**Background**

A supplier fits out control laboratories at universities, one laboratory at a time. It needs a small two-wheeled self-balancing robot for the bench, so that students can tune a control loop and watch the result. We are a small workshop that builds teaching instruments.

**Goals**

- Balance on a level, matt, light-coloured bench top, and recover from a push that leans it 8 degrees either way from balance.
- Behave as the inverted pendulum of the course: centre of gravity of the body at least 50 mm above the wheel axis.
- Show the lean on an oscilloscope as one analogue voltage.
- Run at 0.8 m/s, turn on the spot, and resolve wheel travel to 0.5 mm.
- Let students see and probe the electronics while it runs.
- Have a stop that cuts the drive without help from software.

**Constraints**

- At rest, with its supply connected, it goes into a locker bay 160 mm wide, 160 mm deep and 220 mm high.
- Mass with batteries: 500 g at most.
- It runs on the rechargeable AA cells (IEC R6, up to 14.5 x 50.5 mm) that the laboratories already charge. Their bench supplies end in a 5.5 x 2.1 mm barrel plug, which must also fit.
- It will fall. Whatever touches first, front or rear, takes 30 N. Parts near the floor take a hand's push of 20 N.
- Indoors, 10 to 35 °C, some dust.
- 20 robots a year. Parts and labour: 300 euros each.
- One-off tooling for the whole product: 1,000 euros. One technician assembles it with hand tools.

**Design reasoning**

**What the pendulum asks of the drive**

I start with the body, meaning everything that pitches about the wheel axis. I put it at about 0.33 kg with its centre 65 mm above the axis. Holding it at 8 degrees from balance takes 0.33 x 9.81 x 0.065 x sin 8° = 0.029 N m from both wheels together. The other cases are 30 N from a fall, 20 N from a hand, and 0.8 m/s with torque left to balance.

The centre of gravity decides where the cells go. Low down between the wheels they would be easy to carry, but the centre would then sit under 20 mm above the axis. So they go high. Cells and holder, 0.153 kg at 98 mm, and the loaded board, 0.055 kg near 70 mm, already give (15.0 + 3.9) / 0.33 = 57 mm.

**A circuit board as the body**

A closed housing is the obvious layout. Round a board of 92 x 143 mm and the cells, 70 mm deep, 2 mm thick and open at the foot, it needs about 105 cm³ of nylon, or 105 g. My tally without it is about 410 g, so the robot would pass 500 g, and students could not probe it. I leave the housing out and let the 1.6 mm FR4 board be the frame. That also saves a chassis, which helps the price.

The cell holder is 58 mm long. Upright on top of the board, whose edge is 136 mm above the axis and 178 mm above the floor, it would reach some 235 mm and miss the locker. Lying flat there it would fit, but only a 1.6 mm edge would carry it. It stands behind the board instead, on a printed nylon wedge with a shelf, leaning 10 degrees further back.

I use six cells. Five would sag to 5.0 V at 1 V each and leave nothing for a 5 V regulator. Six give 7.2 V nominal, and the bridges pulse the motors down to 6 V.

**One motor for each wheel**

A single motor on a through axle is cheaper, but it cannot turn the robot on the spot. So there are two bought N20 gear motors, 100:1, with encoders.

A wheel straight on the motor's 3 mm shaft would have torque enough. But a 30 N knock at the wheel would go into the gear motor. With about 10 mm of overhang and 9 mm between the gearbox plates, the front bearing sees some 63 N on 3 x 2.3 mm, or 9 MPa. I give each wheel its own 6 mm axle in two plastic bushes, 12.6 mm apart. The outer bush then carries 30 x 24.6 / 12.6 = 59 N on 6 x 4 mm, or 2.5 MPa.

Motor and axle in line, with the motors back to back, would come to 2 x (42 + 18.6 + 16) = 153 mm over the tyres, which all but fills the bay. A spur stage puts them side by side, and the width is 140 mm. It has module 0.8, 27:40, on 26.8 mm centres. That also places the motor ahead of the board, with 2 mm between the board and the motor's shroud.

The stage turns 0.025 N m rated into 0.025 x 1.48 x 0.95 = 0.035 N m at each wheel. At the bridge's 1.1 A limit it is 0.158 N m. The two wheels give 0.07 N m steadily against the 0.029 needed. Tyre grip, at a friction of 0.8, ends near 0.8 x 4.0 N x 0.042 m = 0.13 N m, so the tyres slip before the motors reach their limit.

Free speed is 330 / 1.48 = 223 rpm, or 0.98 m/s on 84 mm tyres. At 0.8 m/s each wheel still has 0.221 x (1 - 0.80/0.98) = 0.04 N m.

The pinion is aluminium 7075 and the gear is acetal. At the current limit the tooth force is 0.158 / 0.016 = 10 N, about 8 MPa at the root of the 4 mm wide acetal tooth. The pinion is 6 mm wide, so the axle can float 0.4 mm each way with the whole gear face in mesh.

**Cases for twenty robots**

Four injection moulds for cases and covers would break the tooling limit many times over, and milled cases would load the price. I print them in PA12 powder and ream the seats that matter. Nylon walls of 1.5 mm are to carry the loads, with the stress at the board lugs still to be worked out, and bosses, motor shroud and board lugs come in the same piece. Two dowels bring each cover's bush back in line with its case. Rims and wedge are printed too. The tyre is the one piece that gets a mould: natural rubber, pressed by hand-loaded plates round a loose core.

Each case sits in a notch at the board's foot on two M3 screws. A fore-and-aft push on a wheel would twist the thin board there, so a 3.5 mm aluminium rod ties the two covers together behind it. A hand's 20 N at its middle gives 20 x 97.4 / 4 = 487 N mm, or 116 MPa, which 6061-T6 stands, as it yields near 275 MPa.

**Reading the lean from the bench**

An inertial sensor would work on any floor, but it usually delivers numbers on a bus that need filtering. The course wants one voltage. A reflective infrared sensor that looks at the bench from 62 mm ahead of the axis can give that: the gap changes by 62 x 0.0175 = 1.1 mm per degree. In balance it is about 18 mm. At 8 degrees forward it is 10 mm and at 8 degrees back 28 mm, inside the sensor's 5 to 35 mm.

A pulsed emitter would let the controller take room light out of the reading, but an oscilloscope would then show the lean only as the height of pulses. So the controller must keep the emitter lit, at 16 mA where the sensor allows 20; the circuit doesn't do this yet, and pulses it through Q1. With 60 mA for the rest, the 5 V rail would give 76 mA at most, and the cells 2 x 1.11 + 0.08 = 2.3 A, or 2.5 A with both current limits cold. Their fuse holds 2.6 A at room temperature but less at 35 °C, so its derating curve must be checked.

A bent fin of 2 mm aluminium 5052 carries the sensor in slots with 2 mm of travel. Its toe reaches 6.5 mm below the sensor's face and lands first, about 11 degrees forward of balance, with the sensor still 7 mm up. The robot also rests on this toe when switched off.

The hand's 20 N sideways at the toe acts 45 mm from the bend: 908 N mm on a 45 x 2 mm section is 30 MPa. The toe hangs far below the tab, so twist comes on top. I estimate 120 MPa at the worst spot, with yield near 32 N, still to be tested.

**Leads, stop and supply**

No cable crosses a moving joint. Each motor has a six-wire lead to a keyed plug at the board's foot. The left motor is the same unit turned over, so its lead takes half a twist. Three wires run from the board through a tie at the fin's upper corner and down to the sensor. The pack's lead arches over the board and ends in a 5.5 x 2.1 mm plug, so a bench supply goes into the same socket. A 2.6 A resettable fuse sits between two cells and guards the snap and lead as well. The latching stop button shuts a transistor that feeds both bridges, whatever the controller does.

**Putting it together**

The technician solders sockets and switches, then builds each gearbox: the motor from the inner side, then pinion, axle with gear, and cover from the open outer side. Gearboxes, fin and battery group are screwed to the board, the tie rod to the covers. The rims follow and are pressed on the axles' knurls; a stud in the axle's own thread, with a nut, can draw them on. Cells load from both sides, above the wheels, and the plugs come last. Opening a gearbox means pulling its wheel first, and the rim may then need replacing. That stays open: the hub needs a fit that comes apart, or the buyer, not yet asked, must agree to spare rims.

**Against the brief**

- **Recovery from 8 degrees:** torque, sensor range and toe clearance allow it on paper; to be tested, since the balance angle is an estimate.
- **Centre of gravity:** about 65 mm against 50 mm; to be measured.
- **Lean as one voltage:** missed as the circuit stands, with a pulsed emitter. Once Q1 keeps it lit, the sensor's output line carries the lean as one voltage without pulses. Room light then adds to it, for the controller too; to be tested on an oscilloscope under the laboratory's lamps.
- **0.8 m/s:** met on the motor's figures, 0.98 m/s free.
- **Turning on the spot:** met, with a motor for each wheel.
- **Wheel travel:** one encoder count is 264 / 1,778 = 0.15 mm, so met while running one way. After a reversal my gear stage adds 0.26 mm of lash at the tyre, and the gear motor adds its own; to be tested. If that passes 0.09 mm, lash and one count together exceed 0.5 mm, and each axle needs an encoder of its own with at least 528 counts a turn.
- **Open electronics and hardware stop:** met on paper; the circuit's own parts are not drawn, so to be tested.
- **Locker bay:** met. On its toe it is 140 mm wide, about 134 mm deep and about 190 mm high, against 160, 160 and 220 mm.
- **Mass:** met on estimate. The budget is 360 g and my piece-by-piece tally is nearer 410 g, against 500 g.
- **AA cells and barrel plug:** the plug fits. The cells fit as drawn, but three of the largest size have only 0.1 mm to spare across the holder; its maker's tolerance must confirm that, or a wider holder be chosen.
- **Dust and temperature:** the gears are closed in, but board, switches and encoders are open; to be tested.
- **Hand assembly:** the inserts need a soldering iron and the pressed parts a vice; to be tested.
- **30 N falls:** to be tested. A fall on the holder bends the bare board by 30 x 96.6³ / (3 x 22,000 x 31.4) = 13 mm, which can crack ceramic capacitors soldered flat to it, so I take them with leads. There is no rear stop; one must be added, or a rib that stiffens the board.
- **20 N push:** the rod holds by calculation; its ears, the wheels and the fin are to be tested.
- **Price and tooling:** not costed; quotes must settle both before release. The board as frame, printed nylon, bought gear motors and a single mould serve them.

design.py (build123d, millimetres) builds the pieces and their assembly, and ends with product, the parts list, where each made piece names the folder of its shop programs. Its other words: bodies: what moves as one, the first standing still; joins: how the copies of a body hold; joints: a tree, each at 0 in the pose drawn; holds_by: the pair that keeps a setting, or hand, or load; flexible: thin and springy; couples: gears, screws, belts and cables; rolls: how it runs on the floor; cables: drawn only; order: each copy with the way it comes from, and how far; show: about six seconds of the product at work; along: threaded on before the wire is fixed; in_place: wound, tied or threaded where it sits; yearly: how many are made in a year; spec: the ratings, loads, sizes and flows of such a product; drives: what moves each axis; balances: it walks, flies, swims or balances. Part 1 of 2:

FILE: design.py
import functools
import math

from build123d import *


# The body's sizes run ahead of the wheel axis (x), to the left (y) and up the board (z).
LEAN = 7
TRACK = 124

# Wheel
TYRE_D = 84
TYRE_W = 16
TYRE_WALL = 1.6
TYRE_STRETCH = 0.6  # on the radius
TREAD_COUNT = 44
TREAD_W = 1
TREAD_DEPTH = 0.6
RIM_D = 63
RIM_W = 14
RIM_FLANGE = 1.2
RIM_SEAT_D = 60
RIM_MOUTH_D = 58
RIM_WAIST_D = 55
SPOKES = 6
SPOKE_W = 7
SPOKE_SLOT = 2.4
SPOKE_T = 5
SPOKE_TURN = 25
WHEEL_HUB_D = 10
WHEEL_HUB_OUT = 4
WHEEL_HUB_IN = 8
WHEEL_BORE = 4.5  # reamed right through
WHEEL_BORE_END = 1  # where the washer lies on the axle's end
WHEEL_RECESS_D = 6.6

# Main board
BOARD_X = 16  # rear face
BOARD_T = 1.6
BOARD_W = 92
BOARD_TOP = 136
BOARD_FOOT = -7
BOARD_FRONT = BOARD_X + BOARD_T
NOTCH_PLAY = 0.4
M3_HOLE = 3.2
M2_HOLE = 2.4
TAPPING_HOLE = 2.6  # for screws of 2.2
SWITCH_AT = (-2, 131.5)
JACK_AT = (24, 131)
BUTTON_AT = (39.5, 132)
SENSOR_SOCKET_AT = (-22, 92)
MOTOR_SOCKETS_AT = [(-6.5, 20), (6.5, 20)]
MOTOR_SOCKET_TURN = -90  # pin 1 on top

# Spur stage from the gear motor to the axle, 27:40
MODULE = 0.8
PRESSURE_ANGLE = 20
BACKLASH = 0.05  # taken off each tooth
PINION_TEETH = 27
OUTPUT_TEETH = 40
STAGE_EFFICIENCY = 0.95
RATIO = OUTPUT_TEETH / PINION_TEETH
CENTRES = MODULE * (PINION_TEETH + OUTPUT_TEETH) / 2
MOTOR_WAY = -10  # from the axle


def polar(length, angle, start=(0, 0)):
    return start[0] + length * math.cos(math.radians(angle)), start[1] + length * math.sin(math.radians(angle))


AXLE_AT = (0, 0)
MOTOR_AT = polar(CENTRES, MOTOR_WAY)

# Micro metal gear motor N20, high-power winding, 100:1, with a Hall encoder on its rear shaft
MOTOR_W, MOTOR_H = 12, 10
MOTOR_GEARS_L = 9
MOTOR_PLATE = 1.5
MOTOR_CAN_L = 15
MOTOR_L = 32  # to the encoder's magnet
MOTOR_SHAFT_D = 3
MOTOR_SHAFT_FLAT = 1  # from the axis
MOTOR_SHAFT_L = 10
MOTOR_BOSS_D, MOTOR_BOSS_H = 4, 0.8
MOTOR_SCREW_D, MOTOR_SCREW_PITCH = 1.6, 9
MOTOR_SCREWS = [(way * MOTOR_SCREW_PITCH / 2, 0) for way in (-1, 1)]
ENCODER_Z, ENCODER_T = -26.5, 1  # middle and thickness of its board
ENCODER_OUT = 9  # from the axis to the edge with the terminals
ENCODER_TAG_L = 1.5
ENCODER_TAGS = [-5, -3, -1, 1, 3, 5]  # motor, motor, 5 V, A, B, ground
MOTOR_TURN = 90  # its flats stand upright
MOTOR_RPM = 330  # at 6 V, without load
MOTOR_RATED, MOTOR_STALL = 0.025, 0.157  # N m
MOTOR_VOLTS, MOTOR_IDLE_A, MOTOR_STALL_A = 6, 0.15, 1.5
SENSE_VOLTS, SHUNT_OHMS = 0.69, 0.62  # of each bridge's current limit
MOTOR_LIMIT_A = SENSE_VOLTS / SHUNT_OHMS

# Gears and axle; their heights run outward from the gear case's inner face
EDGE = 0.3  # lead-in of bores and shaft ends
KNURL_PRESS = 0.08  # of plastics on a straight knurl
END_PLAY = 0.4  # at each bush
MOTOR_SEAT_Z = 7
PINION_FACE = 6
PINION_Z = MOTOR_SEAT_Z + MOTOR_SHAFT_L - PINION_FACE  # flush with the shaft's end
PINION_PILOT = 2  # for the broach
PINION_PLAY = 0.03  # for retaining compound
OUTPUT_BORE = 8
OUTPUT_FACE = 4
OUTPUT_Z = PINION_Z + (PINION_FACE - OUTPUT_FACE) / 2
FLANGED_BUSH_BORE = 6  # shaft diameter
FLANGED_BUSH_OD = 8  # housing bore
FLANGED_BUSH_L = 4  # length in all, flange included
FLANGED_BUSH_FLANGE = 12  # flange diameter
FLANGED_BUSH_T = 1  # flange thickness
FLANGED_BUSH_CH = 0.5  # length of the lead-in outside
BUSH_L = FLANGED_BUSH_L - FLANGED_BUSH_T  # under its flange
INNER_BUSH_Z = 7.4  # the face under its flange
AXLE_D = FLANGED_BUSH_BORE - 0.03
COLLAR_D = 10
AXLE_THREAD = (2.5, 2.05, 7, 8.5)  # M2.5: size, tap drill, thread depth, hole depth

# Gear case and cover
CASE_Y = 31  # inner face
CASE_R = 19  # about the axle
CASE_TOP = 21
CASE_DEPTH = 18
CASE_CORNER = 2
CASE_WALL = 1.5
CASE_FLOOR = 1.5
COVER_T = 2
NOSE_R = CASE_R + MOTOR_AT[1]  # about the motor
MOTOR_PAD_Z = MOTOR_SEAT_Z + CASE_WALL
MOTOR_SEAT_D = MOTOR_BOSS_D + 0.05
MOTOR_SCREW_HOLE = 1.8
SHROUD_PLAY = 0.3  # round the motor's open gears
LUG_T = 6
LUG_W = 9
LUGS = [(8, 26.5), (-5, 9)]  # outward and up to each board screw
COVER_SCREWS = [(-15.5, 17.5), (13, 17.5), (13, -16), (28.2, 10.4)]
COVER_BOSS_D = 5.2
COVER_PILOT = (1.7, 8.5)  # diameter and depth
DOWELS = [(-10.8, 17.5), (22.8, 16.7)]  # they keep the two bushes in line
DOWEL_D, DOWEL_L = 2, 8
DOWEL_DEPTH = DOWEL_L - COVER_T
DOWEL_SEAT_D, DOWEL_HOLE_D = DOWEL_D - 0.05, DOWEL_D + 0.05  # in the case and in the cover
M16_WASHER = (1.7, 4, 0.3)  # ISO 7089: bore, outside, thickness
M2_WASHER = (2.2, 5, 0.3)
M25_WASHER = (2.7, 6, 0.5)
ROD_AT = (2, 26)
ROD_D = 3.5
ROD_L = 2 * (CASE_Y + CASE_DEPTH - M2_WASHER[2])
ROD_THREAD = (2, 1.6, 5, 6.5)  # M2: size, tap drill, thread depth, hole depth
EAR_R = 4
SADDLE_L, SADDLE_POCKET, SADDLE_PLAY = 3, 1, 0.25

# The axle's steps, each with its diameter and the height at which it ends: inner journal, collar, gear seat, outer journal, wheel seat
WHEEL_Z = TRACK / 2 - CASE_Y
AXLE_Z = INNER_BUSH_Z - BUSH_L + END_PLAY
AXLE_STEPS = [(AXLE_D, INNER_BUSH_Z + FLANGED_BUSH_T + END_PLAY), (COLLAR_D, OUTPUT_Z), (OUTPUT_BORE + KNURL_PRESS, CASE_DEPTH - FLANGED_BUSH_T - END_PLAY),
              (AXLE_D, WHEEL_Z - WHEEL_HUB_IN), (WHEEL_BORE + KNURL_PRESS, WHEEL_Z + WHEEL_BORE_END)]
AXLE_L = AXLE_STEPS[-1][1] - AXLE_Z

# Outrigger and floor sensor
FIN_Y = -27  # inboard face
FIN_T = 2
FIN_BEND_R = 2
FIN_TIP = 69
FIN_TOP = 60
FIN_TIP_TOP = 57
FIN_FOOT = -33.5  # a toe beside the sensor, which lands first and leaves it 7 above the floor
FIN_LOWER_EDGE = [(56, FIN_FOOT), (35, 4)]  # clears the motor
FIN_CORNER = 2
TAB_FOOT = 15
TAB_L = 14
TAB_SCREWS = [(-19, 21), (-19, 53)]
TAB_HOLE = 3.4
TIE_HOLE_AT = (64.5, 52)
TIE_HOLE_D = 3.5
SENSOR_AT = (62, -21)
SENSOR_W = 13
SENSOR_T = 6
SENSOR_UP, SENSOR_DOWN = 6, 6  # from its screws
SENSOR_SCREW_PITCH = 6.5
SENSOR_SLOT = (2.3, 2)  # width and travel
SENSOR_LEADS = [-4.5, -2.5, -0.5]
SENSOR_PIN_L = 1.5

# Cell holder for 6 x AA (IEC R6), its pad and its wedge
HOLDER_AT = (-16, 98.5)
HOLDER_TILT = 10
HOLDER_W = 45.4
HOLDER_T = 29.6
HOLDER_L = 58
HOLDER_END = 1.8
HOLDER_CORNER = 4
HOLDER_RIB = (38, 1.2, 1)  # on its top, between the rows
HOLDER_BOSS_D = 5
HOLDER_PILOT = (1.7, 6.5)  # diameter and depth
CELL_D = 14.3
CELL_L = 50.3
CELL_BAY = 14.6  # for the largest cell of the standard
CELL_PITCH = 14.5
CELL_CATCH = 0.4
ROW_PITCH = 15.2
CELLS = [(1, 1, -1), (2, 1, 1), (2, 0, -1), (1, 0, 1), (0, 0, -1), (0, 1, 1)]  # column, row and where plus points, in series from the minus stud
STRAP_T = 0.3
BUTTON_H = 0.9  # the plus contact
SPRING_WIRE, SPRING_TURNS, SPRING_FOOT_R = 0.6, 2.5, 3.4  # conical, 3 N/mm
SPRING_FREE = 6.5  # with its strap: 7 N on the standard's shortest cell of 49.2, 10 N on its longest of 50.5
SPRING_FITTED = HOLDER_L - 2 * HOLDER_END - BUTTON_H - CELL_L
SPRING_BITE = 0.3  # the springs are drawn at their fitted length and this far into the cells
RIVET_D, RIVET_HEAD_D, RIVET_HEAD_H = 2, 4, 0.4
FUSE_L, FUSE_W, FUSE_T, FUSE_BODY_L, FUSE_TAB_T = 21, 5, 0.8, 10, 0.2
STUD_PITCH = 12.7  # PP3 snap
STUD_D = 5.7
STUD_H = 3
STUDS_X = -CELL_PITCH / 2
SNAP_L, SNAP_W, SNAP_H = 26, 12, 4.5
PAD_T = 3
PAD_W = 24
PAD_L = 56
WEDGE_W = 22
WEDGE_FOOT = 62
WEDGE_FOOT_T = 7
WEDGE_TOP = 119
SHELF_T = 4  # under the holder
SHELF_END, SHELF_ROOT = -11, 13  # from the holder's middle
SHELF_RAIL_W, SHELF_RELIEF = 10, 0.8  # the holder stands on a rail between its rivets
SHELF_SCREWS = [(way * CELL_PITCH / 2, 0) for way in (-1, 1)]
WEDGE_SCREWS = [(-6, 113), (6, 113), (0, 66.5)]
WEDGE_PILOT = (1.7, 5.4)  # diameter and depth

# Switches and plugs
SWITCH_L, SWITCH_W, SWITCH_H = 12.7, 6.9, 11
SWITCH_BASE = 3
SWITCH_WINDOW = 2.4
LEVER_L, LEVER_W, LEVER_H = 4, 3, 4
SWITCH_TRAVEL = 4
SWITCH_PINS = [(-4.7, 0), (0, 0), (4.7, 0)]
SWITCH_HOLE = 1.6
STOP_W, STOP_H = 12, 12
STEM_W, STEM_OUT = 3.3, 5.5
STOP_TRAVEL = 2.5
STOP_PINS = [(x, y) for y in (2.5, -2.5) for x in (-2.5, 0, 2.5)]
STOP_HOLE = 0.9
JACK_W, JACK_H = 9, 9
JACK_PINS = [(0, 0), (0, -4)]
JACK_HOLE = 2
BARREL_D, BARREL_BORE, BARREL_L = 5.5, 2.1, 9.5  # DC plug 5.5 x 2.1
JACK_FLOOR = 1.5
SLEEVE_D, SLEEVE_L = 9, 26
RELIEF_D, RELIEF_L = 5.5, 10
XH_PITCH = 2.5  # JST XH
XH_W, XH_H, XH_WALL, XH_FLOOR, XH_OFFSET, XH_PIN, XH_HOLE = 5.75, 7, 0.8, 2, -0.5, 0.64, 1
XH_PLUG_TOP = 9.8
WIRE_D = 1.2
MOTOR_WIRE_D = 1.1
TWIST_PITCH = 1.5  # between the left lead's wires, where they pass each other
SUPPLY_WIRE_D = 1.5
LOOP_R, LOOP_TILT = 6, 0  # where the supply lead turns back into its plug

FOOT = (Align.CENTER, Align.CENTER, Align.MIN)
HEAD = (Align.CENTER, Align.CENTER, Align.MAX)


# ---------------------------------------------------------------- wheel
def make_tyre():
    crown = TYRE_W / 2
    middle = TYRE_D / 2 - crown
    bore = RIM_SEAT_D / 2 - TYRE_STRETCH
    bead = RIM_W / 2 - RIM_FLANGE
    with BuildPart() as groove:
        with BuildSketch(Plane.XZ):
            with Locations((middle, 0)):
                Circle(crown + 1)
                Circle(crown - TREAD_DEPTH, mode=Mode.SUBTRACT)
            with Locations((middle + crown / 3, 0.6)):
                Rectangle(crown, crown, align=(Align.MIN, Align.MIN), mode=Mode.INTERSECT)
        extrude(amount=TREAD_W / 2, both=True)
    with BuildSketch() as room:  # the tyre is hollow
        with Locations((middle, 0)):
            Circle(crown - TYRE_WALL)
        with Locations((bore, 0)):
            Rectangle(crown, TYRE_W, mode=Mode.SUBTRACT)
        with Locations((middle, 0)):
            Rectangle(crown, 2 * (bead - TYRE_WALL), align=(Align.MAX, Align.CENTER))
        chamfer(room.vertices().filter_by(lambda v: abs(v.Y) > bead - TYRE_WALL + 0.1 and v.X < middle), 1)
    with BuildPart() as tyre:
        with BuildSketch(Plane.XZ):
            with Locations((middle, 0)):
                Circle(crown)
            with Locations((RIM_D / 2 + 0.1, 0)):
                Rectangle(crown, 2 * TYRE_W, align=(Align.MAX, Align.CENTER), mode=Mode.SUBTRACT)
            with Locations((bore, 0)):  # beads, between the rim's flanges
                Rectangle(middle - bore, 2 * bead, align=(Align.MIN, Align.CENTER))
            add(room.sketch, mode=Mode.SUBTRACT)
        revolve(axis=Axis.Z)
        with PolarLocations(0, TREAD_COUNT):  # cross grooves, staggered from side to side
            with Locations(Location(), Rot(180, 0, 0) * Rot(0, 0, 180 / TREAD_COUNT)):
                add(groove.part, mode=Mode.SUBTRACT)
    return tyre.part


def make_rim():
    side = [(RIM_WAIST_D / 2, SPOKE_T / 2), (RIM_MOUTH_D / 2, RIM_W / 2), (RIM_D / 2, RIM_W / 2), (RIM_D / 2, RIM_W / 2 - RIM_FLANGE), (RIM_SEAT_D / 2, RIM_W / 2 - RIM_FLANGE)]
    reach = RIM_WAIST_D / 2 + 0.5
    with BuildPart() as rim:
        with BuildSketch(Plane.XZ) as section:
            Polygon(*[(r, -z) for r, z in side], *side[::-1], align=None)
            fillet(section.vertices().filter_by(lambda v: abs(v.Y) > RIM_W / 2 - 0.01), 0.5)
        revolve(axis=Axis.Z)
        with BuildSketch() as star:  # twin spokes
            with PolarLocations(reach / 2, SPOKES):
                Rectangle(reach, SPOKE_W)
            fillet(star.vertices().filter_by(lambda v: math.hypot(v.X, v.Y) < reach / 2), 2)
            with PolarLocations((reach + SPOKE_W) / 2 - 0.5, SPOKES):
                SlotOverall(reach - SPOKE_W - 1, SPOKE_SLOT, mode=Mode.SUBTRACT)
        extrude(amount=SPOKE_T / 2, both=True)
        with Locations((0, 0, -WHEEL_HUB_IN)):
            Cylinder(WHEEL_HUB_D / 2, WHEEL_HUB_IN + WHEEL_HUB_OUT, align=FOOT)
        fillet(rim.edges().filter_by_position(Axis.Z, WHEEL_HUB_OUT - 0.01, WHEEL_HUB_OUT + 0.01).filter_by(lambda e: e.length < 4 * WHEEL_HUB_D), 1)
        with Locations((0, 0, WHEEL_HUB_OUT)):  # recess for the screw and its washer
            Hole(WHEEL_RECESS_D / 2, WHEEL_HUB_OUT - WHEEL_BORE_END)
        Cylinder(WHEEL_BORE / 2, 2 * WHEEL_HUB_IN, mode=Mode.SUBTRACT)  # pressed on the axle's knurl
        chamfer(rim.faces().sort_by(Axis.Z)[0].inner_wires()[0].edges(), EDGE)
    return rim.part


# ---------------------------------------------------------------- gears and shafts
def tip_diameter(teeth):
    return MODULE * (teeth + 2)


def gear_sketch(teeth):
    """Involute teeth; the first one points along x."""
    angle = math.radians(PRESSURE_ANGLE)
    pitch, tip = MODULE * teeth / 2, tip_diameter(teeth) / 2
    base, root = pitch * math.cos(angle), tip - 2.25 * MODULE
    thick = MODULE * math.pi / 2 - BACKLASH
    involute = lambda a: math.tan(a) - a
    half = lambda r: math.degrees(thick / 2 / pitch + involute(angle) - involute(math.acos(min(base / r, 1))))
    start = max(base, root)
    radii = [root] * (root < base - 0.1) + [start + (tip - start) * k / 4 for k in range(5)]
    radii[0] = root
    with BuildSketch(mode=Mode.PRIVATE) as outline:
        with BuildLine():
            for k in range(teeth):
                turn, step = 360 * k / teeth, 360 / teeth
                Spline([polar(r, turn - half(r)) for r in radii])
                ThreePointArc(polar(tip, turn - half(tip)), polar(tip, turn), polar(tip, turn + half(tip)))
                Spline([polar(r, turn + half(r)) for r in radii[::-1]])
                ThreePointArc(polar(root, turn + half(root)), polar(root, turn + step / 2), polar(root, turn + step - half(root)))
        make_face()
    return outline.sketch


def bore_through(d, length, foot=0, lead_in=EDGE):
    """A bore along z with a lead-in at each end, as a solid to subtract."""
    with BuildSketch(Plane.XZ, mode=Mode.PRIVATE) as section:
        top = foot + length
        Polygon((0, foot), (d / 2 + lead_in, foot), (d / 2, foot + lead_in), (d / 2, top - lead_in), (d / 2 + lead_in, top), (0, top), align=None)
    return Solid.revolve(section.sketch.face(), 360, Axis.Z)


def make_motor_pinion():
    with BuildPart() as pinion:
        extrude(gear_sketch(PINION_TEETH), PINION_FACE)
        add(bore_through(PINION_PILOT, PINION_FACE, lead_in=(MOTOR_SHAFT_D - PINION_PILOT) / 2 + EDGE), mode=Mode.SUBTRACT)
        with BuildSketch():  # D bore, right through, for the N20's shaft of 3 with its flat
            Circle((MOTOR_SHAFT_D + PINION_PLAY) / 2)
            with Locations((0, MOTOR_SHAFT_FLAT + PINION_PLAY / 2)):
                Rectangle(MOTOR_SHAFT_D, MOTOR_SHAFT_D, align=(Align.CENTER, Align.MIN), mode=Mode.SUBTRACT)
        extrude(amount=PINION_FACE, mode=Mode.SUBTRACT)
    return pinion.part


def make_output_gear():
    with BuildPart() as gear:
        extrude(gear_sketch(OUTPUT_TEETH), OUTPUT_FACE)
        add(bore_through(OUTPUT_BORE, OUTPUT_FACE), mode=Mode.SUBTRACT)
    return gear.part


def drill_point(d):
    return d / 2 / math.tan(math.radians(59))


def tapped_hole(size, core, thread_depth, depth):
    """A blind tapped hole from z = 0 down, with its drill's point."""
    with BuildSketch(Plane.XZ, mode=Mode.PRIVATE) as section:
        Polygon((0, 0), (0, -depth - drill_point(core)), (core / 2, -depth), (core / 2, -thread_depth), (size / 2, -thread_depth), (size / 2, 0), align=None)
    return Solid.revolve(section.sketch.face(), 360, Axis.Z)


def make_axle():
    """Gear and rim are pressed on straight knurls, each against a shoulder; the collar and the gear seat locate it between the bushes."""
    with BuildPart() as axle:
        foot = AXLE_Z
        for diameter, top in AXLE_STEPS:
            with Locations((0, 0, foot - AXLE_Z)):
                Cylinder(diameter / 2, top - foot, align=FOOT)
            foot = top
        rims = [level.sort_by(SortBy.RADIUS)[-1] for level in axle.edges().filter_by(GeomType.CIRCLE).group_by(Axis.Z)]
        chamfer([rims[0], rims[3], rims[5]], EDGE)
        chamfer(rims[4], EDGE / 2)
        with Locations((0, 0, AXLE_L)):
            add(tapped_hole(*AXLE_THREAD), mode=Mode.SUBTRACT)
    return axle.part


def make_tie_rod():
    with BuildPart() as rod:
        Cylinder(ROD_D / 2, ROD_L)
        chamfer(rod.edges().filter_by(GeomType.CIRCLE), 0.2)
        with Locations(Pos(0, 0, ROD_L / 2), Pos(0, 0, -ROD_L / 2) * Rot(180, 0, 0)):
            add(tapped_hole(*ROD_THREAD), mode=Mode.SUBTRACT)
    return rod.part


# ---------------------------------------------------------------- gear case: x ahead, y up, z outward
def case_sketch(inset=0):
    """Round about the axle, square at the top rear, and sloping to a nose round the motor."""
    shoulder = (BOARD_FRONT + LUG_T, CASE_TOP)
    run, rise = shoulder[0] - MOTOR_AT[0], shoulder[1] - MOTOR_AT[1]
    touch = math.degrees(math.atan2(rise, run) - math.acos(NOSE_R / math.hypot(run, rise)))
    with BuildSketch(mode=Mode.PRIVATE) as outline:
        with BuildLine():
            Polyline(polar(NOSE_R, touch, MOTOR_AT), shoulder, (-CASE_R, CASE_TOP), (-CASE_R, 0))
            CenterArc(AXLE_AT, CASE_R, 180, 90)
            Line((0, -CASE_R), (MOTOR_AT[0], -CASE_R))
            CenterArc(MOTOR_AT, NOSE_R, -90, 90 + touch)
        make_face()
        fillet(outline.vertices().sort_by_distance((-CASE_R, CASE_TOP, 0))[0], CASE_CORNER)
        if inset:
            offset(amount=-inset)
    return outline.sketch


def blind_seat(d, depth, lead_in=EDGE):
    """A drilled seat from z = 0 down, with a lead-in and the drill's point."""
    with BuildSketch(Plane.XZ, mode=Mode.PRIVATE) as section:
        Polygon((0, 0), (0, -depth - drill_point(d)), (d / 2, -depth), (d / 2, -lead_in), (d / 2 + lead_in, 0), align=None)
    return Solid.revolve(section.sketch.face(), 360, Axis.Z)


BUSH_BOSS_D = FLANGED_BUSH_FLANGE + 1
BUSH_SEAT_DEPTH = BUSH_L + 0.6
MOTOR_HOLES = [polar(x, MOTOR_TURN, MOTOR_AT) for x, y in MOTOR_SCREWS]


@functools.cache
def make_right_gear_case():
    shroud = (MOTOR_H + 2 * SHROUD_PLAY, MOTOR_W + 2 * SHROUD_PLAY)
    mouth = Plane.XY.offset(MOTOR_SEAT_Z - MOTOR_GEARS_L)
    with BuildPart() as case:
        extrude(case_sketch(), CASE_DEPTH)
        chamfer(case.edges().group_by(Axis.Z)[0], 0.5)
        extrude(Pos(0, 0, CASE_FLOOR) * case_sketch(CASE_WALL), CASE_DEPTH, mode=Mode.SUBTRACT)
        with BuildSketch(Plane.XY.offset(CASE_FLOOR)):  # bosses for screws and dowels
            with Locations(*COVER_SCREWS, *DOWELS):
                Circle(COVER_BOSS_D / 2)
        extrude(amount=CASE_DEPTH - CASE_FLOOR)
        with BuildSketch(mouth):  # shroud round the motor's gears; the motor is screwed to its end wall
            with Locations(MOTOR_AT):
                RectangleRounded(*[side + 2 * CASE_WALL for side in shroud], CASE_WALL)
        extrude(amount=MOTOR_GEARS_L + CASE_WALL)
        with BuildSketch(mouth):
            with Locations(MOTOR_AT):
                Rectangle(*shroud)
        extrude(amount=MOTOR_GEARS_L, mode=Mode.SUBTRACT)
        chamfer(case.faces().sort_by(Axis.Z)[0].inner_wires()[0].edges(), 0.5)
        Cylinder(BUSH_BOSS_D / 2, INNER_BUSH_Z, align=FOOT)
        (top_out, top_up), (low_out, low_up) = LUGS
        with BuildSketch(Plane.YZ.offset(BOARD_FRONT)):  # lugs that the board is screwed to
            with Locations((top_up, top_out), (low_up, low_out)):
                Circle(LUG_W / 2)
            with Locations((top_up, top_out)):
                Rectangle(top_up - CASE_TOP + 1, LUG_W, align=(Align.MAX, Align.CENTER))
            with Locations((low_up, low_out)):
                Rectangle(LUG_W, 1 - low_out, align=(Align.CENTER, Align.MIN))
        extrude(amount=LUG_T)
        with BuildSketch(Plane.YZ.offset(BOARD_FRONT)):  # seats of the M3 inserts
            with Locations(*[(up, out) for out, up in LUGS]):
                Circle(4 / 2)
        extrude(amount=LUG_T, mode=Mode.SUBTRACT)
        with Locations(MOTOR_AT):  # it centres the N20's boss of 4
            add(bore_through(MOTOR_SEAT_D, CASE_WALL, MOTOR_SEAT_Z, EDGE / 2), mode=Mode.SUBTRACT)
        with Locations(*[(*at, MOTOR_PAD_Z) for at in MOTOR_HOLES]):
            Hole(MOTOR_SCREW_HOLE / 2, CASE_WALL)
        with Locations((0, 0, INNER_BUSH_Z)):
            add(blind_seat(FLANGED_BUSH_OD, BUSH_SEAT_DEPTH), mode=Mode.SUBTRACT)
        with Locations(*[(*at, CASE_DEPTH) for at in DOWELS]):
            add(blind_seat(DOWEL_SEAT_D, DOWEL_DEPTH), mode=Mode.SUBTRACT)
        with Locations(*[(*at, CASE_DEPTH) for at in COVER_SCREWS]):
            add(blind_seat(*COVER_PILOT), mode=Mode.SUBTRACT)
    return case.part


def make_left_gear_case():
    with BuildPart() as case:
        add(mirror(make_right_gear_case(), Plane.XZ, mode=Mode.PRIVATE))
    return case.part


@functools.cache
def make_right_gear_cover():
    """z = 0 lies on the case's rim"""
    with BuildPart() as cover:
        with BuildSketch():
            add(case_sketch())
            with Locations(ROD_AT):  # ear for the tie rod
                Circle(EAR_R)
                Rectangle(2 * EAR_R, 2 * EAR_R, align=(Align.CENTER, Align.MAX))
        extrude(amount=COVER_T)
        chamfer(cover.edges().group_by(Axis.Z)[-1], 0.4)
        Cylinder(BUSH_BOSS_D / 2, BUSH_L, align=FOOT)
        with BuildSketch():  # saddle that the tie rod drops into
            with Locations(ROD_AT):
                Circle(EAR_R)
                Circle(ROD_D / 2 + SADDLE_PLAY, mode=Mode.SUBTRACT)
                Rectangle(2 * EAR_R, EAR_R, align=(Align.CENTER, Align.MAX), mode=Mode.INTERSECT)
        extrude(amount=-SADDLE_L)
        with Locations(ROD_AT):  # pocket for the washer under the rod's end
            Cylinder(M2_WASHER[1] / 2 + SADDLE_PLAY, SADDLE_POCKET, align=HEAD, mode=Mode.SUBTRACT)
        add(bore_through(FLANGED_BUSH_OD, BUSH_L), mode=Mode.SUBTRACT)
        with Locations(*DOWELS):
            add(bore_through(DOWEL_HOLE_D, COVER_T), mode=Mode.SUBTRACT)
        with Locations(*[(*at, COVER_T) for at in COVER_SCREWS]):
            Hole(TAPPING_HOLE / 2, COVER_T)
        with Locations((*ROD_AT, COVER_T)):
            Hole(M2_HOLE / 2, COVER_T)
    return cover.part


def make_left_gear_cover():
    with BuildPart() as cover:
        add(mirror(make_right_gear_cover(), Plane.XZ, mode=Mode.PRIVATE))
    return cover.part


# ---------------------------------------------------------------- body
def lead_pins(count):
    return [((k - (count - 1) / 2) * XH_PITCH, 0) for k in range(count)]


MOTOR_PINS = [polar(x, MOTOR_SOCKET_TURN) for x, y in lead_pins(len(ENCODER_TAGS))]
NOTCH_Y, NOTCH_TOP = CASE_Y - NOTCH_PLAY, CASE_TOP + NOTCH_PLAY
BOARD_HALF = [(NOTCH_Y, BOARD_FOOT), (NOTCH_Y, NOTCH_TOP), (BOARD_W / 2, NOTCH_TOP), (BOARD_W / 2, BOARD_TOP)]  # the notches take the gear cases
BOARD_OUTLINE = BOARD_HALF + [(-y, z) for y, z in BOARD_HALF[::-1]]
BOARD_CORNER = 0.6
CASE_SCREWS = [(side * (CASE_Y + out), up) for side in (-1, 1) for out, up in LUGS]
BOARD_SCREWS = [(at, M3_HOLE) for at in CASE_SCREWS + TAB_SCREWS] + [(at, TAPPING_HOLE) for at in WEDGE_SCREWS]
BOARD_PINS = [(SWITCH_AT, SWITCH_PINS, SWITCH_HOLE), (BUTTON_AT, STOP_PINS, STOP_HOLE), (JACK_AT, JACK_PINS, JACK_HOLE), (SENSOR_SOCKET_AT, lead_pins(3), XH_HOLE), *[(at, MOTOR_PINS, XH_HOLE) for at in MOTOR_SOCKETS_AT]]


def make_main_board():
    """x to the left, y up, parts on +z."""
    with BuildPart() as board:
        with BuildSketch() as outline:
            Polygon(*BOARD_OUTLINE, align=None)
            fillet(outline.vertices(), BOARD_CORNER)
            for at, hole in BOARD_SCREWS:
                with Locations(at):
                    Circle(hole / 2, mode=Mode.SUBTRACT)
            for at, pins, hole in BOARD_PINS:
                with Locations(at), Locations(*pins):
                    Circle(hole / 2, mode=Mode.SUBTRACT)
        extrude(amount=BOARD_T)
    return board.part


FIN_ROOT = BOARD_FRONT + FIN_T + FIN_BEND_R  # where the bend ends
FIN_CORNERS = [(FIN_ROOT + 3, FIN_TOP), (FIN_TIP, FIN_TIP_TOP), (FIN_TIP, FIN_FOOT), *FIN_LOWER_EDGE, (FIN_ROOT + 3, TAB_FOOT)]
SENSOR_SCREWS = [(SENSOR_AT[0] + way * SENSOR_SCREW_PITCH / 2, SENSOR_AT[1]) for way in (-1, 1)]


def make_outrigger():
    """x ahead, y up, z to the right."""
    with BuildPart() as fin:
        with BuildSketch() as blade:
            Polygon(*[(FIN_ROOT, FIN_TOP), *FIN_CORNERS, (FIN_ROOT, TAB_FOOT)][::-1], align=None)
            fillet(blade.vertices().filter_by(lambda v: v.X > FIN_ROOT + 1), FIN_CORNER)
            with Locations(TIE_HOLE_AT):
                Circle(TIE_HOLE_D / 2, mode=Mode.SUBTRACT)
            with Locations(*SENSOR_SCREWS):  # they set the sensor's gap
                SlotCenterToCenter(SENSOR_SLOT[1], SENSOR_SLOT[0], rotation=90, mode=Mode.SUBTRACT)
        extrude(amount=FIN_T)
        with BuildSketch(Plane.XZ.offset(-FIN_TOP)):  # bend
            with Locations((FIN_ROOT, -FIN_BEND_R)):
                Circle(FIN_BEND_R + FIN_T)
                Circle(FIN_BEND_R, mode=Mode.SUBTRACT)
                Rectangle(TAB_L, TAB_L, align=(Align.MAX, Align.MIN), mode=Mode.INTERSECT)
        extrude(amount=FIN_TOP - TAB_FOOT)
        with BuildSketch(Plane.YZ.offset(BOARD_FRONT)) as tab:
            with Locations((TAB_FOOT, -TAB_L)):
                Rectangle(FIN_TOP - TAB_FOOT, TAB_L - FIN_BEND_R, align=(Align.MIN, Align.MIN))
            fillet(tab.vertices().group_by(Axis.Y)[0], FIN_CORNER)
            with Locations(*[(up, FIN_Y - y) for y, up in TAB_SCREWS]):
                Circle(TAB_HOLE / 2, mode=Mode.SUBTRACT)
        extrude(amount=FIN_T)
    return fin.part


def by_holder(ahead, up):
    """A place measured along the holder's sides, as up the board and off its rear face."""
    x, z = polar(up, HOLDER_TILT + 90, polar(ahead, HOLDER_TILT, HOLDER_AT))
    return z, x - BOARD_X


def make_holder_wedge():
    """x to the left, y up; z = 0 lies on the board. The holder stands on its shelf, and leans on the pad."""
    back, foot = HOLDER_W / 2 + PAD_T, -HOLDER_L / 2
    corner = by_holder(back, foot)
    top = (WEDGE_TOP, corner[1] - (WEDGE_TOP - corner[0]) * math.tan(math.radians(HOLDER_TILT)))
    shelf = Plane((0, *by_holder(0, foot)), x_dir=(0, *polar(1, 90 - HOLDER_TILT)), z_dir=(0, *polar(1, -HOLDER_TILT)))
    with BuildPart() as wedge:
        with BuildSketch(Plane.YZ) as side:
            Polygon((WEDGE_FOOT, 0), (WEDGE_FOOT, -WEDGE_FOOT_T), by_holder(SHELF_ROOT, foot - SHELF_T), by_holder(SHELF_END, foot - SHELF_T), by_holder(SHELF_END, foot), corner, top, (WEDGE_TOP, 0), align=None)
            fillet([side.vertices().sort_by_distance((*at, 0))[0] for at in (top, (WEDGE_FOOT, -WEDGE_FOOT_T), by_holder(SHELF_ROOT, foot - SHELF_T), by_holder(SHELF_END, foot - SHELF_T))], 2)
        extrude(amount=WEDGE_W / 2, both=True)
        with BuildSketch(shelf):  # room for the holder's rivets
            Rectangle(HOLDER_W, HOLDER_T)
            Rectangle(HOLDER_W, SHELF_RAIL_W, mode=Mode.SUBTRACT)
        extrude(amount=-SHELF_RELIEF, mode=Mode.SUBTRACT)
        with Locations(shelf), Locations(*SHELF_SCREWS):
            Hole(TAPPING_HOLE / 2, SHELF_T + 1)
        with Locations(*WEDGE_SCREWS):
            Cylinder(WEDGE_PILOT[0] / 2, WEDGE_PILOT[1], align=HEAD, mode=Mode.SUBTRACT)
    return wedge.part


PAD_CORNER = 1


def make_holder_pad():
    with BuildPart() as pad:
        with BuildSketch():
            RectangleRounded(PAD_W, PAD_L, PAD_CORNER)
        extrude(amount=PAD_T)
    return pad.part


# ---------------------------------------------------------------- bought: supply
HOLDER_ROOM = HOLDER_L / 2 - HOLDER_END
CELL_PLACES = [((column - 1) * CELL_PITCH, (row - 0.5) * ROW_PITCH, way) for column, row, way in CELLS]
STUDS = [(STUDS_X + way * STUD_PITCH / 2, ROW_PITCH / 2) for way in (-1, 1)]
RIVETS = [(x, y, end) for k, (x, y, way) in enumerate(CELL_PLACES) for end in (1, -1) if end == -way or k >= len(CELLS) - 2]  # under the springs, the plus stud and the fuse
FUSE_AT = (CELL_PLACES[-1][0], 0)


def make_cell_holder():
    with BuildPart() as holder:
        with BuildSketch():
            RectangleRounded(HOLDER_W, HOLDER_T, HOLDER_CORNER)
        extrude(amount=HOLDER_L / 2, both=True)
        chamfer(holder.edges().filter_by(Plane.XY), 0.5)
        with BuildSketch():  # two rows of cradles, open to each side
            with Locations(*[(x, y) for x, y, way in CELL_PLACES]):
                Circle(CELL_BAY / 2)
            with GridLocations(0, ROW_PITCH, 1, 2):
                Rectangle(2 * CELL_PITCH, 4)
            with GridLocations(CELL_PITCH, HOLDER_T, 3, 2):  # the cells snap in past the ribs between them
                Rectangle(CELL_D - 2 * CELL_CATCH, HOLDER_T - ROW_PITCH)
            with GridLocations(0, HOLDER_T, 1, 2):
                Rectangle(HOLDER_W, 5)
        extrude(amount=HOLDER_ROOM, both=True, mode=Mode.SUBTRACT)
        with Locations((0, 0, HOLDER_ROOM - 1), (0, 0, 1 - HOLDER_ROOM)):  # room for the straps
            Box(2 * CELL_PITCH + 5, ROW_PITCH, 2, mode=Mode.SUBTRACT)
        with Locations((0, 0, HOLDER_L / 2)):
            Box(*HOLDER_RIB, align=FOOT)
        chamfer(holder.edges().group_by(Axis.Z)[-1], 0.3)
        with Locations((0, 0, -HOLDER_L / 2)), Locations(*SHELF_SCREWS):  # screw bosses in its foot, between the cells
            Cylinder(HOLDER_BOSS_D / 2, HOLDER_PILOT[1], align=FOOT)
            Cylinder(HOLDER_PILOT[0] / 2, HOLDER_PILOT[1], align=FOOT, mode=Mode.SUBTRACT)
        with Locations(*[(x, y, end * HOLDER_ROOM) for x, y, end in RIVETS]):
            Cylinder(RIVET_D / 2, 2 * HOLDER_END, mode=Mode.SUBTRACT)
    return holder.part


def make_holder_contacts():
    height = SPRING_FITTED + SPRING_BITE - STRAP_T - SPRING_WIRE / 2
    coil = Helix(pitch=height / SPRING_TURNS, height=height, radius=SPRING_FOOT_R, cone_angle=-25)
    with BuildPart() as spring:
        with BuildSketch(Plane(coil @ 0, z_dir=coil % 0)):
            Circle(SPRING_WIRE / 2)
        sweep(path=coil, is_frenet=True)
    with BuildPart() as contacts:
        for x, y, way in CELL_PLACES:
            with Locations(Pos(x, y, -way * HOLDER_ROOM) * Rot(90 - 90 * way, 0, 0)):  # minus end
                Cylinder(4, STRAP_T, align=FOOT)
                with Locations((0, 0, STRAP_T)):
                    add(spring.part)
            with Locations((x, y, way * (HOLDER_ROOM - BUTTON_H / 2))):  # plus end
                Cylinder(2.5, BUTTON_H)
        with Locations(*[Pos(x, y, end * HOLDER_ROOM) * Rot(90 - 90 * end, 0, 0) for x, y, end in RIVETS]):
            Cylinder(RIVET_D / 2, HOLDER_END, align=FOOT)
            with Locations((0, 0, HOLDER_END)):
                Cylinder(RIVET_HEAD_D / 2, RIVET_HEAD_H, align=FOOT)
        for (x0, y0, way), (x1, y1, _) in zip(CELL_PLACES, CELL_PLACES[1:-1]):  # straps from each plus to the next minus; the last link is the fuse
            with Locations(((x0 + x1) / 2, (y0 + y1) / 2, way * (HOLDER_ROOM - STRAP_T / 2))):
                Box(abs(x1 - x0) + 2.5, abs(y1 - y0) + 2.5, STRAP_T)
        with Locations(*[(x, y, HOLDER_L / 2) for x, y in STUDS]):  # PP3 snap studs
            Cylinder(STUD_D / 2, STUD_H, align=FOOT)
    return contacts.part


def make_pack_fuse():
    """A strap with a nickel tab at each end"""
    with BuildPart() as fuse:
        Box(FUSE_W, FUSE_BODY_L, FUSE_T, align=FOOT)
        Box(FUSE_W - 1, FUSE_L, FUSE_TAB_T, align=FOOT)
    return fuse.part


def make_cell():
    with BuildPart() as cell:
        Cylinder(CELL_D / 2, CELL_L - 1.2, align=FOOT)
        fillet(cell.edges().filter_by(GeomType.CIRCLE), 0.5)
        Cylinder(5.1 / 2, CELL_L, align=FOOT)
    return cell.part


def make_battery_snap():
    with BuildPart() as snap:
        with BuildSketch():
            SlotOverall(SNAP_L, SNAP_W)
        extrude(amount=SNAP_H)
        fillet(snap.edges().group_by(Axis.Z)[-1], 1)
        with GridLocations(STUD_PITCH, 0, 2, 1):
            Cylinder(STUD_D / 2 - 0.02, STUD_H - 0.5, align=FOOT, mode=Mode.SUBTRACT)
    return snap.part


def make_power_socket():
    with BuildPart() as socket:
        Box(JACK_W, JACK_W, JACK_H, align=FOOT)
        chamfer(socket.edges().filter_by(Axis.Z), 0.5)
        with Locations((0, 0, JACK_FLOOR)):
            Cylinder(BARREL_D / 2 - 0.02, JACK_H, align=FOOT, mode=Mode.SUBTRACT)  # its side contact grips the barrel
            Cylinder(2 / 2, JACK_H - JACK_FLOOR - 1, align=FOOT)
        chamfer(socket.faces().sort_by(Axis.Z)[-1].inner_wires()[0].edges(), 0.5)
        with Locations(*JACK_PINS):
            Box(1.6, 0.4, 3.5, align=HEAD)
    return socket.part


def make_power_plug_barrel():
    with BuildPart() as barrel:
        Cylinder(BARREL_D / 2, BARREL_L, align=FOOT)
        chamfer(barrel.edges().sort_by(Axis.Z)[0], 0.5)
        Cylinder(BARREL_BORE / 2, BARREL_L - 1, align=FOOT, mode=Mode.SUBTRACT)
    return barrel.part


def make_power_plug_sleeve():
    with BuildPart() as sleeve:
        Cylinder(SLEEVE_D / 2, SLEEVE_L, align=FOOT)
        fillet(sleeve.edges().filter_by(GeomType.CIRCLE), 0.8)
        with Locations((0, 0, SLEEVE_L)):  # strain relief
            Cone(SLEEVE_D / 2 - 0.9, RELIEF_D / 2, RELIEF_L, align=FOOT)
    return sleeve.part


# ---------------------------------------------------------------- bought: switches, plugs, sensor, motor
def make_main_switch():
    with BuildPart() as body:
        Box(SWITCH_L - 0.4, SWITCH_W - 0.4, SWITCH_H, align=FOOT)  # base
        with Locations((0, 0, SWITCH_BASE)):
            Box(SWITCH_L, SWITCH_W, SWITCH_H - SWITCH_BASE, align=FOOT)  # steel frame folded round it
        with Locations((0, 0, (SWITCH_BASE + SWITCH_H) / 2)), GridLocations(0, SWITCH_W, 1, 2):  # windows that catch the base
            Box(2 * SWITCH_WINDOW, 1, SWITCH_WINDOW, mode=Mode.SUBTRACT)
        with Locations((0, 0, SWITCH_H)):
            Box(LEVER_L + SWITCH_TRAVEL + 0.1, LEVER_W + 0.2, 2, mode=Mode.SUBTRACT)
        with Locations(*SWITCH_PINS):
            Box(1.2, 0.4, 3.2, align=HEAD)
    return body.part


def make_switch_lever():
    with BuildPart() as lever:
        with Locations((-SWITCH_TRAVEL / 2, 0, SWITCH_H - 0.95)):
            Box(LEVER_L, LEVER_W, LEVER_H + 0.95, align=FOOT)
        chamfer(lever.edges().group_by(Axis.Z)[-1], 0.3)
    return lever.part


def make_stop_button():
    with BuildPart() as body:
        Box(STOP_W, STOP_W, STOP_H, align=FOOT)
        chamfer(body.edges().group_by(Axis.Z)[-1], 0.4)
        with Locations((0, 0, STOP_H)):
            Box(STEM_W + 0.2, STEM_W + 0.2, 3, mode=Mode.SUBTRACT)
        with Locations((0, 0, STOP_H - 0.7)):  # room for the stem's foot
            Box(STEM_W + 1.2, STEM_W + 1.2, STOP_TRAVEL + 1.1, align=HEAD, mode=Mode.SUBTRACT)
        with Locations(*STOP_PINS):
            Box(0.6, 0.3, 3.5, align=HEAD)
    return body.part


def make_button_stem():
    with BuildPart() as stem:
        with Locations((0, 0, STOP_H - 1.75)):
            Box(STEM_W + 1, STEM_W + 1, 1, align=FOOT)
            Box(STEM_W, STEM_W, STEM_OUT + 1.75, align=FOOT)
        chamfer(stem.edges().group_by(Axis.Z)[-1], 0.3)
    return stem.part


def lead_socket(count):
    """JST XH, upright, with two slots that key the plug"""
    length = XH_PITCH * (count + 1)
    with BuildPart() as socket:
        with Locations((0, XH_OFFSET)):
            Box(length, XH_W, XH_H, align=FOOT)
        with Locations((0, XH_OFFSET, XH_FLOOR)):
            Box(length - 2 * XH_WALL, XH_W - 2 * XH_WALL, XH_H, align=FOOT, mode=Mode.SUBTRACT)
        with Locations((0, XH_OFFSET + XH_W / 2, XH_FLOOR + 1)), GridLocations(XH_PITCH * (count - 1), 0, 2, 1):
            Box(1.2, 2.5 * XH_WALL, XH_H, align=FOOT, mode=Mode.SUBTRACT)
        with Locations((0, 0, XH_H - 1)), Locations(*lead_pins(count)):
            Box(XH_PIN, XH_PIN, XH_H + 2.4, align=HEAD)
    return socket.part


def lead_plug(count):
    length = XH_PITCH * (count + 1)
    with BuildPart() as plug:
        with Locations((0, XH_OFFSET, XH_FLOOR)):
            Box(length - 2 * XH_WALL + 0.04, XH_W - 2 * XH_WALL + 0.04, XH_PLUG_TOP - XH_FLOOR, align=FOOT)
        chamfer(plug.edges().group_by(Axis.Z)[0], 0.3)
        with Locations((0, XH_OFFSET, XH_PLUG_TOP)):  # grip
            Box(length, XH_W - XH_WALL, 1, align=HEAD)
        with Locations((0, XH_OFFSET + XH_W / 2 - XH_WALL, XH_FLOOR + 1.5)), GridLocations(XH_PITCH * (count - 1), 0, 2, 1):  # keys
            Box(0.9, 1.4, XH_H - XH_FLOOR - 1, align=FOOT)
        with Locations((0, 0, XH_FLOOR)), Locations(*lead_pins(count)):
            Box(XH_PIN, XH_PIN, XH_H - XH_FLOOR, align=FOOT, mode=Mode.SUBTRACT)
    return plug.part


def make_motor_socket():
    return lead_socket(len(ENCODER_TAGS))


def make_motor_plug():
    return lead_plug(len(ENCODER_TAGS))


def make_sensor_socket():
    return lead_socket(3)


def make_sensor_plug():
    return lead_plug(3)


def make_floor_sensor():
    """Its two lenses look along -y."""
    with BuildPart() as sensor:
        with BuildSketch() as outline:
            with Locations((0, (SENSOR_UP - SENSOR_DOWN) / 2)):
                Rectangle(SENSOR_W, SENSOR_UP + SENSOR_DOWN)
            chamfer(outline.vertices().group_by(Axis.Y)[0], 1.5)
            with GridLocations(SENSOR_SCREW_PITCH, 0, 2, 1):
                Circle(2.2 / 2, mode=Mode.SUBTRACT)
        extrude(amount=SENSOR_T)
        with BuildSketch(Plane.XZ.offset(SENSOR_DOWN)):
            with Locations((0, SENSOR_T / 2)), GridLocations(4.6, 0, 2, 1):
                Circle(3.4 / 2)
        extrude(amount=-1.5, mode=Mode.SUBTRACT)
        with Locations((0, 1.5 - SENSOR_DOWN + 0.4, SENSOR_T / 2)), GridLocations(4.6, 0, 2, 1):
            Sphere(1.5)
        with Locations(*[(x, SENSOR_UP + SENSOR_PIN_L / 2, SENSOR_T / 2) for x in SENSOR_LEADS]):
            Box(0.6, SENSOR_PIN_L, 0.6)
    return sensor.part


TIE_BUNDLE, TIE_W, TIE_T = 7, 2.5, 1


def make_cable_tie():
    with BuildPart() as tie:
        with BuildSketch():
            Circle(TIE_BUNDLE / 2 + TIE_T)
            Circle(TIE_BUNDLE / 2, mode=Mode.SUBTRACT)
        extrude(amount=TIE_W / 2, both=True)
        with Locations((0, TIE_BUNDLE / 2 + 1.8)):  # ratchet head
            Box(4.5, 3.4, 4.5)
    return tie.part


def make_motor():
    """The gearbox's front lies on z = 0; the encoder's terminals point along -y."""
    end = -MOTOR_GEARS_L - MOTOR_CAN_L
    post = (MOTOR_W / 2 - 1.1, 1.1 - MOTOR_H / 2)
    with BuildPart() as motor:
        Box(MOTOR_W, MOTOR_H, MOTOR_PLATE, align=HEAD)  # front plate
        with Locations((0, 0, -MOTOR_GEARS_L)):
            Box(MOTOR_W, MOTOR_H, 1, align=FOOT)
        with Locations(post, (-post[0], -post[1])):
            Cylinder(1, MOTOR_GEARS_L, align=HEAD)  # posts between the plates
        with Locations((-1.8, -1.8, 0.8 - MOTOR_GEARS_L)):
            Cylinder(2.9, 3.2, align=FOOT)  # the gears before the last
        Cylinder(MOTOR_BOSS_D / 2, MOTOR_BOSS_H, align=FOOT)
        Cylinder(MOTOR_SHAFT_D / 2 + 0.03, 4, mode=Mode.SUBTRACT)
        with Locations(*MOTOR_SCREWS):
            Cylinder(MOTOR_SCREW_D / 2, MOTOR_PLATE, align=HEAD, mode=Mode.SUBTRACT)
        with BuildSketch(Plane.XY.offset(-MOTOR_GEARS_L)):  # can
            Circle(MOTOR_W / 2)
            Rectangle(MOTOR_W + 1, MOTOR_H, mode=Mode.INTERSECT)
        extrude(amount=-MOTOR_CAN_L)
        with Locations((0, 0, end)):
            Cylinder(2.5, 1, align=HEAD)  # rear bearing
            Cylinder(0.5, MOTOR_L + end, align=HEAD)  # rear shaft
            with GridLocations(8, 0, 2, 1):
                Box(0.4, 1.8, 3, align=HEAD)  # brush terminals
        with Locations((0, (MOTOR_H / 2 - ENCODER_OUT) / 2, ENCODER_Z)):  # encoder board, which also carries the suppressor capacitor
            Box(MOTOR_W, MOTOR_H / 2 + ENCODER_OUT, ENCODER_T)
        with Locations((0, -3, ENCODER_Z - ENCODER_T / 2)), GridLocations(6, 0, 2, 1):
            Box(2.9, 1.6, 1.1, align=HEAD)  # Hall sensors
        with Locations(*[(x, -ENCODER_OUT - ENCODER_TAG_L / 2, ENCODER_Z) for x in ENCODER_TAGS]):
            Box(0.6, ENCODER_TAG_L, 0.6)
        with Locations((0, 0, -MOTOR_L)):
            Cylinder(3.8, 3, align=FOOT)  # magnet, drawn with the fixed part
    return motor.part


def make_motor_shaft():
    with BuildPart() as shaft:
        with Locations((0, 0, -4.5)):
            Cylinder(MOTOR_SHAFT_D / 2, MOTOR_SHAFT_L + 4.5, align=FOOT)
        chamfer(shaft.edges().sort_by(Axis.Z)[-1], 0.2)
        with Locations((0, MOTOR_SHAFT_FLAT, MOTOR_BOSS_H + 0.2)):
            Box(MOTOR_SHAFT_D, MOTOR_SHAFT_D, MOTOR_SHAFT_L, align=(Align.CENTER, Align.MIN, Align.MIN), mode=Mode.SUBTRACT)
        with BuildSketch(Plane.XY.offset(-4.5)):  # the last gear
            Circle(3.3)
            with PolarLocations(3.5, 22):
                Rectangle(0.9, 0.5)
        extrude(amount=2.8)
    return shaft.part


def make_flanged_bush_bush():
    with BuildPart() as bush:
        with Locations((0, 0, FLANGED_BUSH_T - FLANGED_BUSH_L)):
            Cylinder(FLANGED_BUSH_OD / 2, FLANGED_BUSH_L, align=(Align.CENTER, Align.CENTER, Align.MIN))
        chamfer(bush.edges().filter_by(GeomType.CIRCLE).sort_by(Axis.Z)[0], FLANGED_BUSH_CH, FLANGED_BUSH_CH * math.tan(math.radians(30)), reference=bush.faces().filter_by(GeomType.CYLINDER)[0])
        Cylinder(FLANGED_BUSH_FLANGE / 2, FLANGED_BUSH_T, align=(Align.CENTER, Align.CENTER, Align.MIN))
        Cylinder(FLANGED_BUSH_BORE / 2, 3 * FLANGED_BUSH_L, mode=Mode.SUBTRACT)
        rims = bush.edges().filter_by(GeomType.CIRCLE)
        chamfer(rims.group_by(Axis.Z)[-1].sort_by(SortBy.RADIUS)[0], 0.3 * FLANGED_BUSH_T)
        fillet(rims.group_by(Axis.Z)[-1].sort_by(SortBy.RADIUS)[-1], 0.2 * FLANGED_BUSH_T)
    return bush.part

# ---------------------------------------------------------------- bought: fasteners; a head bears on z = 0
def pan_screw(d, length, head_d, head_h, point=0):
    with BuildPart() as screw:
        Cylinder(head_d / 2, head_h, align=FOOT)
        fillet(screw.edges().sort_by(Axis.Z)[-1], head_h / 2)
        Cylinder(d / 2, length, align=HEAD)
        if point:
            chamfer(screw.edges().sort_by(Axis.Z)[0], 0.4 * d)
        else:
            chamfer(screw.edges().sort_by(Axis.Z)[0], 0.12 * d)
        with Locations((0, 0, head_h)), PolarLocations(0, 2, angular_range=180):  # cross recess
            Box(0.5 * head_d, 0.22 * d, head_h, mode=Mode.SUBTRACT)
    return screw.part


def lock_nut(d, flats, hexagon, height):
    with BuildPart() as nut:
        with BuildSketch():
            RegularPolygon(flats / 2, 6, major_radius=False)
        extrude(amount=hexagon)
        Cylinder(0.95 * flats / 2, height, align=FOOT)  # collar round the nylon ring
        fillet(nut.edges().sort_by(Axis.Z)[-1], 0.13 * d)
        Cylinder(d / 2, height, align=FOOT, mode=Mode.SUBTRACT)
    return nut.part


def washer(bore, outside, thickness):
    with BuildPart() as ring:
        Cylinder(outside / 2, thickness, align=FOOT)
        Hole(bore / 2)
    return ring.part


def make_motor_washer():
    return washer(*M16_WASHER)


def make_rod_washer():
    return washer(*M2_WASHER)


def make_sensor_washer():
    return washer(*M2_WASHER)


def make_wheel_washer():
    return washer(*M25_WASHER)


def make_motor_screw():
    return pan_screw(MOTOR_SCREW_D, 3, 3.2, 1.3)


def make_board_screw():
    return pan_screw(3, 6, 5.6, 2.4)


def make_tab_screw():
    return pan_screw(3, 10, 5.6, 2.4)


def make_cover_screw():
    return pan_screw(2.2, 9.5, 4.2, 1.8, point=True)


def make_shelf_screw():
    return make_cover_screw()


def make_wedge_screw():
    return pan_screw(2.2, 6.5, 4.2, 1.8, point=True)


def make_rod_screw():
    return pan_screw(2, 6, 4, 1.6)


def make_sensor_screw():
    return pan_screw(2, 14, 4, 1.6)


def make_tab_nut():
    return lock_nut(3, 5.5, 2.4, 4)


def make_sensor_nut():
    return lock_nut(2, 4, 1.6, 2.2)


def make_wheel_screw():
    with BuildPart() as screw:
        Cylinder(4.5 / 2, 2.5, align=FOOT)
        Cylinder(2.5 / 2, 6, align=HEAD)
        ends = screw.edges().filter_by(GeomType.CIRCLE).sort_by(Axis.Z)
        chamfer([ends[0], ends[-1]], 0.25)
        with BuildSketch(Plane.XY.offset(2.5)):
            RegularPolygon(2 / 2, 6, major_radius=False)
        extrude(amount=-1.3, mode=Mode.SUBTRACT)
    return screw.part


def make_insert():
    with BuildPart() as insert:
        Cylinder(4 / 2, 4, align=HEAD)
        Cylinder(3 / 2, 4, align=HEAD, mode=Mode.SUBTRACT)
    return insert.part


def make_cover_dowel():
    with BuildPart() as pin:
        Cylinder(DOWEL_D / 2, DOWEL_L, align=FOOT)
        chamfer(pin.edges().filter_by(GeomType.CIRCLE), 0.2)
    return pin.part


# ---------------------------------------------------------------- places
RIGHT, LEFT = SIDES = (-1, 1)
BODY = Pos(0, 0, TYRE_D / 2) * Rot(0, -LEAN, 0)
BOARD = BODY * Plane((BOARD_X, 0, 0), x_dir=(0, 1, 0), z_dir=(1, 0, 0)).location
FIN = BODY * Pos(0, FIN_Y, 0) * Rot(90, 0, 0)
SENSOR = FIN * Pos(*SENSOR_AT, FIN_T)
TIE = BODY * Pos(TIE_HOLE_AT[0] + 0.3 + (TIE_BUNDLE + TIE_T) / 2, FIN_Y - FIN_T / 2, TIE_HOLE_AT[1])
HOLDER = BODY * Pos(HOLDER_AT[0], 0, HOLDER_AT[1]) * Rot(0, -HOLDER_TILT, 0)
SNAP = HOLDER * Pos(STUDS_X, ROW_PITCH / 2, HOLDER_L / 2 + 0.5)
OVER = Rot(180, 0, 0)


def in_gearbox(side, at=AXLE_AT, z=0, turn=0):
    """z points outward on either side."""
    return BODY * Pos(at[0], side * (CASE_Y + z), at[1]) * Rot(0, -turn, 0) * Rot(-90 * side, 0, 0)


def on_board(at, z=0):
    return BOARD * Pos(*at, BOARD_T + z)


def at_motor(side):
    """The encoder's terminals point ahead on either side."""
    return in_gearbox(side, MOTOR_AT, MOTOR_SEAT_Z, -side * MOTOR_TURN)


def at_motor_socket(side, z=0):
    return on_board(MOTOR_SOCKETS_AT[side > 0], z) * Rot(0, 0, MOTOR_SOCKET_TURN)


def behind_board(at, z=0):
    return BOARD * Pos(*at, z) * OVER


def in_holder(k):
    x, y, way = CELL_PLACES[k]
    return HOLDER * Pos(x, y, way * (HOLDER_ROOM - BUTTON_H - CELL_L)) * Rot(90 - 90 * way, 0, 0)


PINION_TURN = MOTOR_WAY + 180 - (180 - (MOTOR_WAY - SPOKE_TURN) * OUTPUT_TEETH) / PINION_TEETH  # in the output gear's teeth
COVER_OUT = CASE_DEPTH + COVER_T

if __name__ == "__main__":
    tyre, rim, axle, axle_bush = make_tyre(), make_rim(), make_axle(), make_flanged_bush_bush()
    motor, motor_shaft, motor_pinion, output_gear = make_motor(), make_motor_shaft(), make_motor_pinion(), make_output_gear()
    cell, motor_socket, motor_plug = make_cell(), make_motor_socket(), make_motor_plug()
    board_screw, cover_screw, wedge_screw, rod_screw = make_board_screw(), make_cover_screw(), make_wedge_screw(), make_rod_screw()
    sensor_screw, wheel_screw, motor_screw, shelf_screw = make_sensor_screw(), make_wheel_screw(), make_motor_screw(), make_shelf_screw()
    motor_washer, rod_washer, sensor_washer, wheel_washer = make_motor_washer(), make_rod_washer(), make_sensor_washer(), make_wheel_washer()
    tab_screw, tab_nut, sensor_nut, insert, cover_dowel = make_tab_screw(), make_tab_nut(), make_sensor_nut(), make_insert(), make_cover_dowel()
    assembly = Compound(children=[
        BOARD * make_main_board(),  # Main board-1
        in_gearbox(RIGHT) * make_right_gear_case(),  # Right gear case-1
        in_gearbox(LEFT) * make_left_gear_case(),  # Left gear case-1
        in_gearbox(RIGHT, z=CASE_DEPTH) * make_right_gear_cover(),  # Right gear cover-1
        in_gearbox(LEFT, z=CASE_DEPTH) * make_left_gear_cover(),  # Left gear cover-1
        *[in_gearbox(side, at, COVER_OUT) * cover_screw for side in SIDES for at in COVER_SCREWS],  # Cover screw
        *[in_gearbox(side, at, CASE_DEPTH - DOWEL_DEPTH) * cover_dowel for side in SIDES for at in DOWELS],  # Cover dowel
        *[behind_board(at, BOARD_T) * insert for at in CASE_SCREWS],  # Insert
        *[behind_board(at) * board_screw for at in CASE_SCREWS],  # Board screw
        *[at_motor(side) * motor for side in SIDES],  # Motor
        *[in_gearbox(side, MOTOR_AT, MOTOR_SEAT_Z, PINION_TURN) * motor_shaft for side in SIDES],  # Motor shaft
        *[in_gearbox(side, at, MOTOR_PAD_Z) * motor_washer for side in SIDES for at in MOTOR_HOLES],  # Motor washer
        *[in_gearbox(side, at, MOTOR_PAD_Z + M16_WASHER[2]) * motor_screw for side in SIDES for at in MOTOR_HOLES],  # Motor screw
        *[in_gearbox(side, MOTOR_AT, PINION_Z, PINION_TURN) * motor_pinion for side in SIDES],  # Motor pinion
        *[place * axle_bush for side in SIDES for place in (in_gearbox(side, z=INNER_BUSH_Z), in_gearbox(side, z=CASE_DEPTH) * OVER)],  # Axle bush
        *[in_gearbox(side, z=AXLE_Z, turn=SPOKE_TURN) * axle for side in SIDES],  # Axle
        *[in_gearbox(side, z=OUTPUT_Z, turn=SPOKE_TURN) * output_gear for side in SIDES],  # Output gear
        *[in_gearbox(side, z=WHEEL_Z, turn=SPOKE_TURN) * rim for side in SIDES],  # Rim
        *[in_gearbox(side, z=WHEEL_Z, turn=SPOKE_TURN) * tyre for side in SIDES],  # Tyre
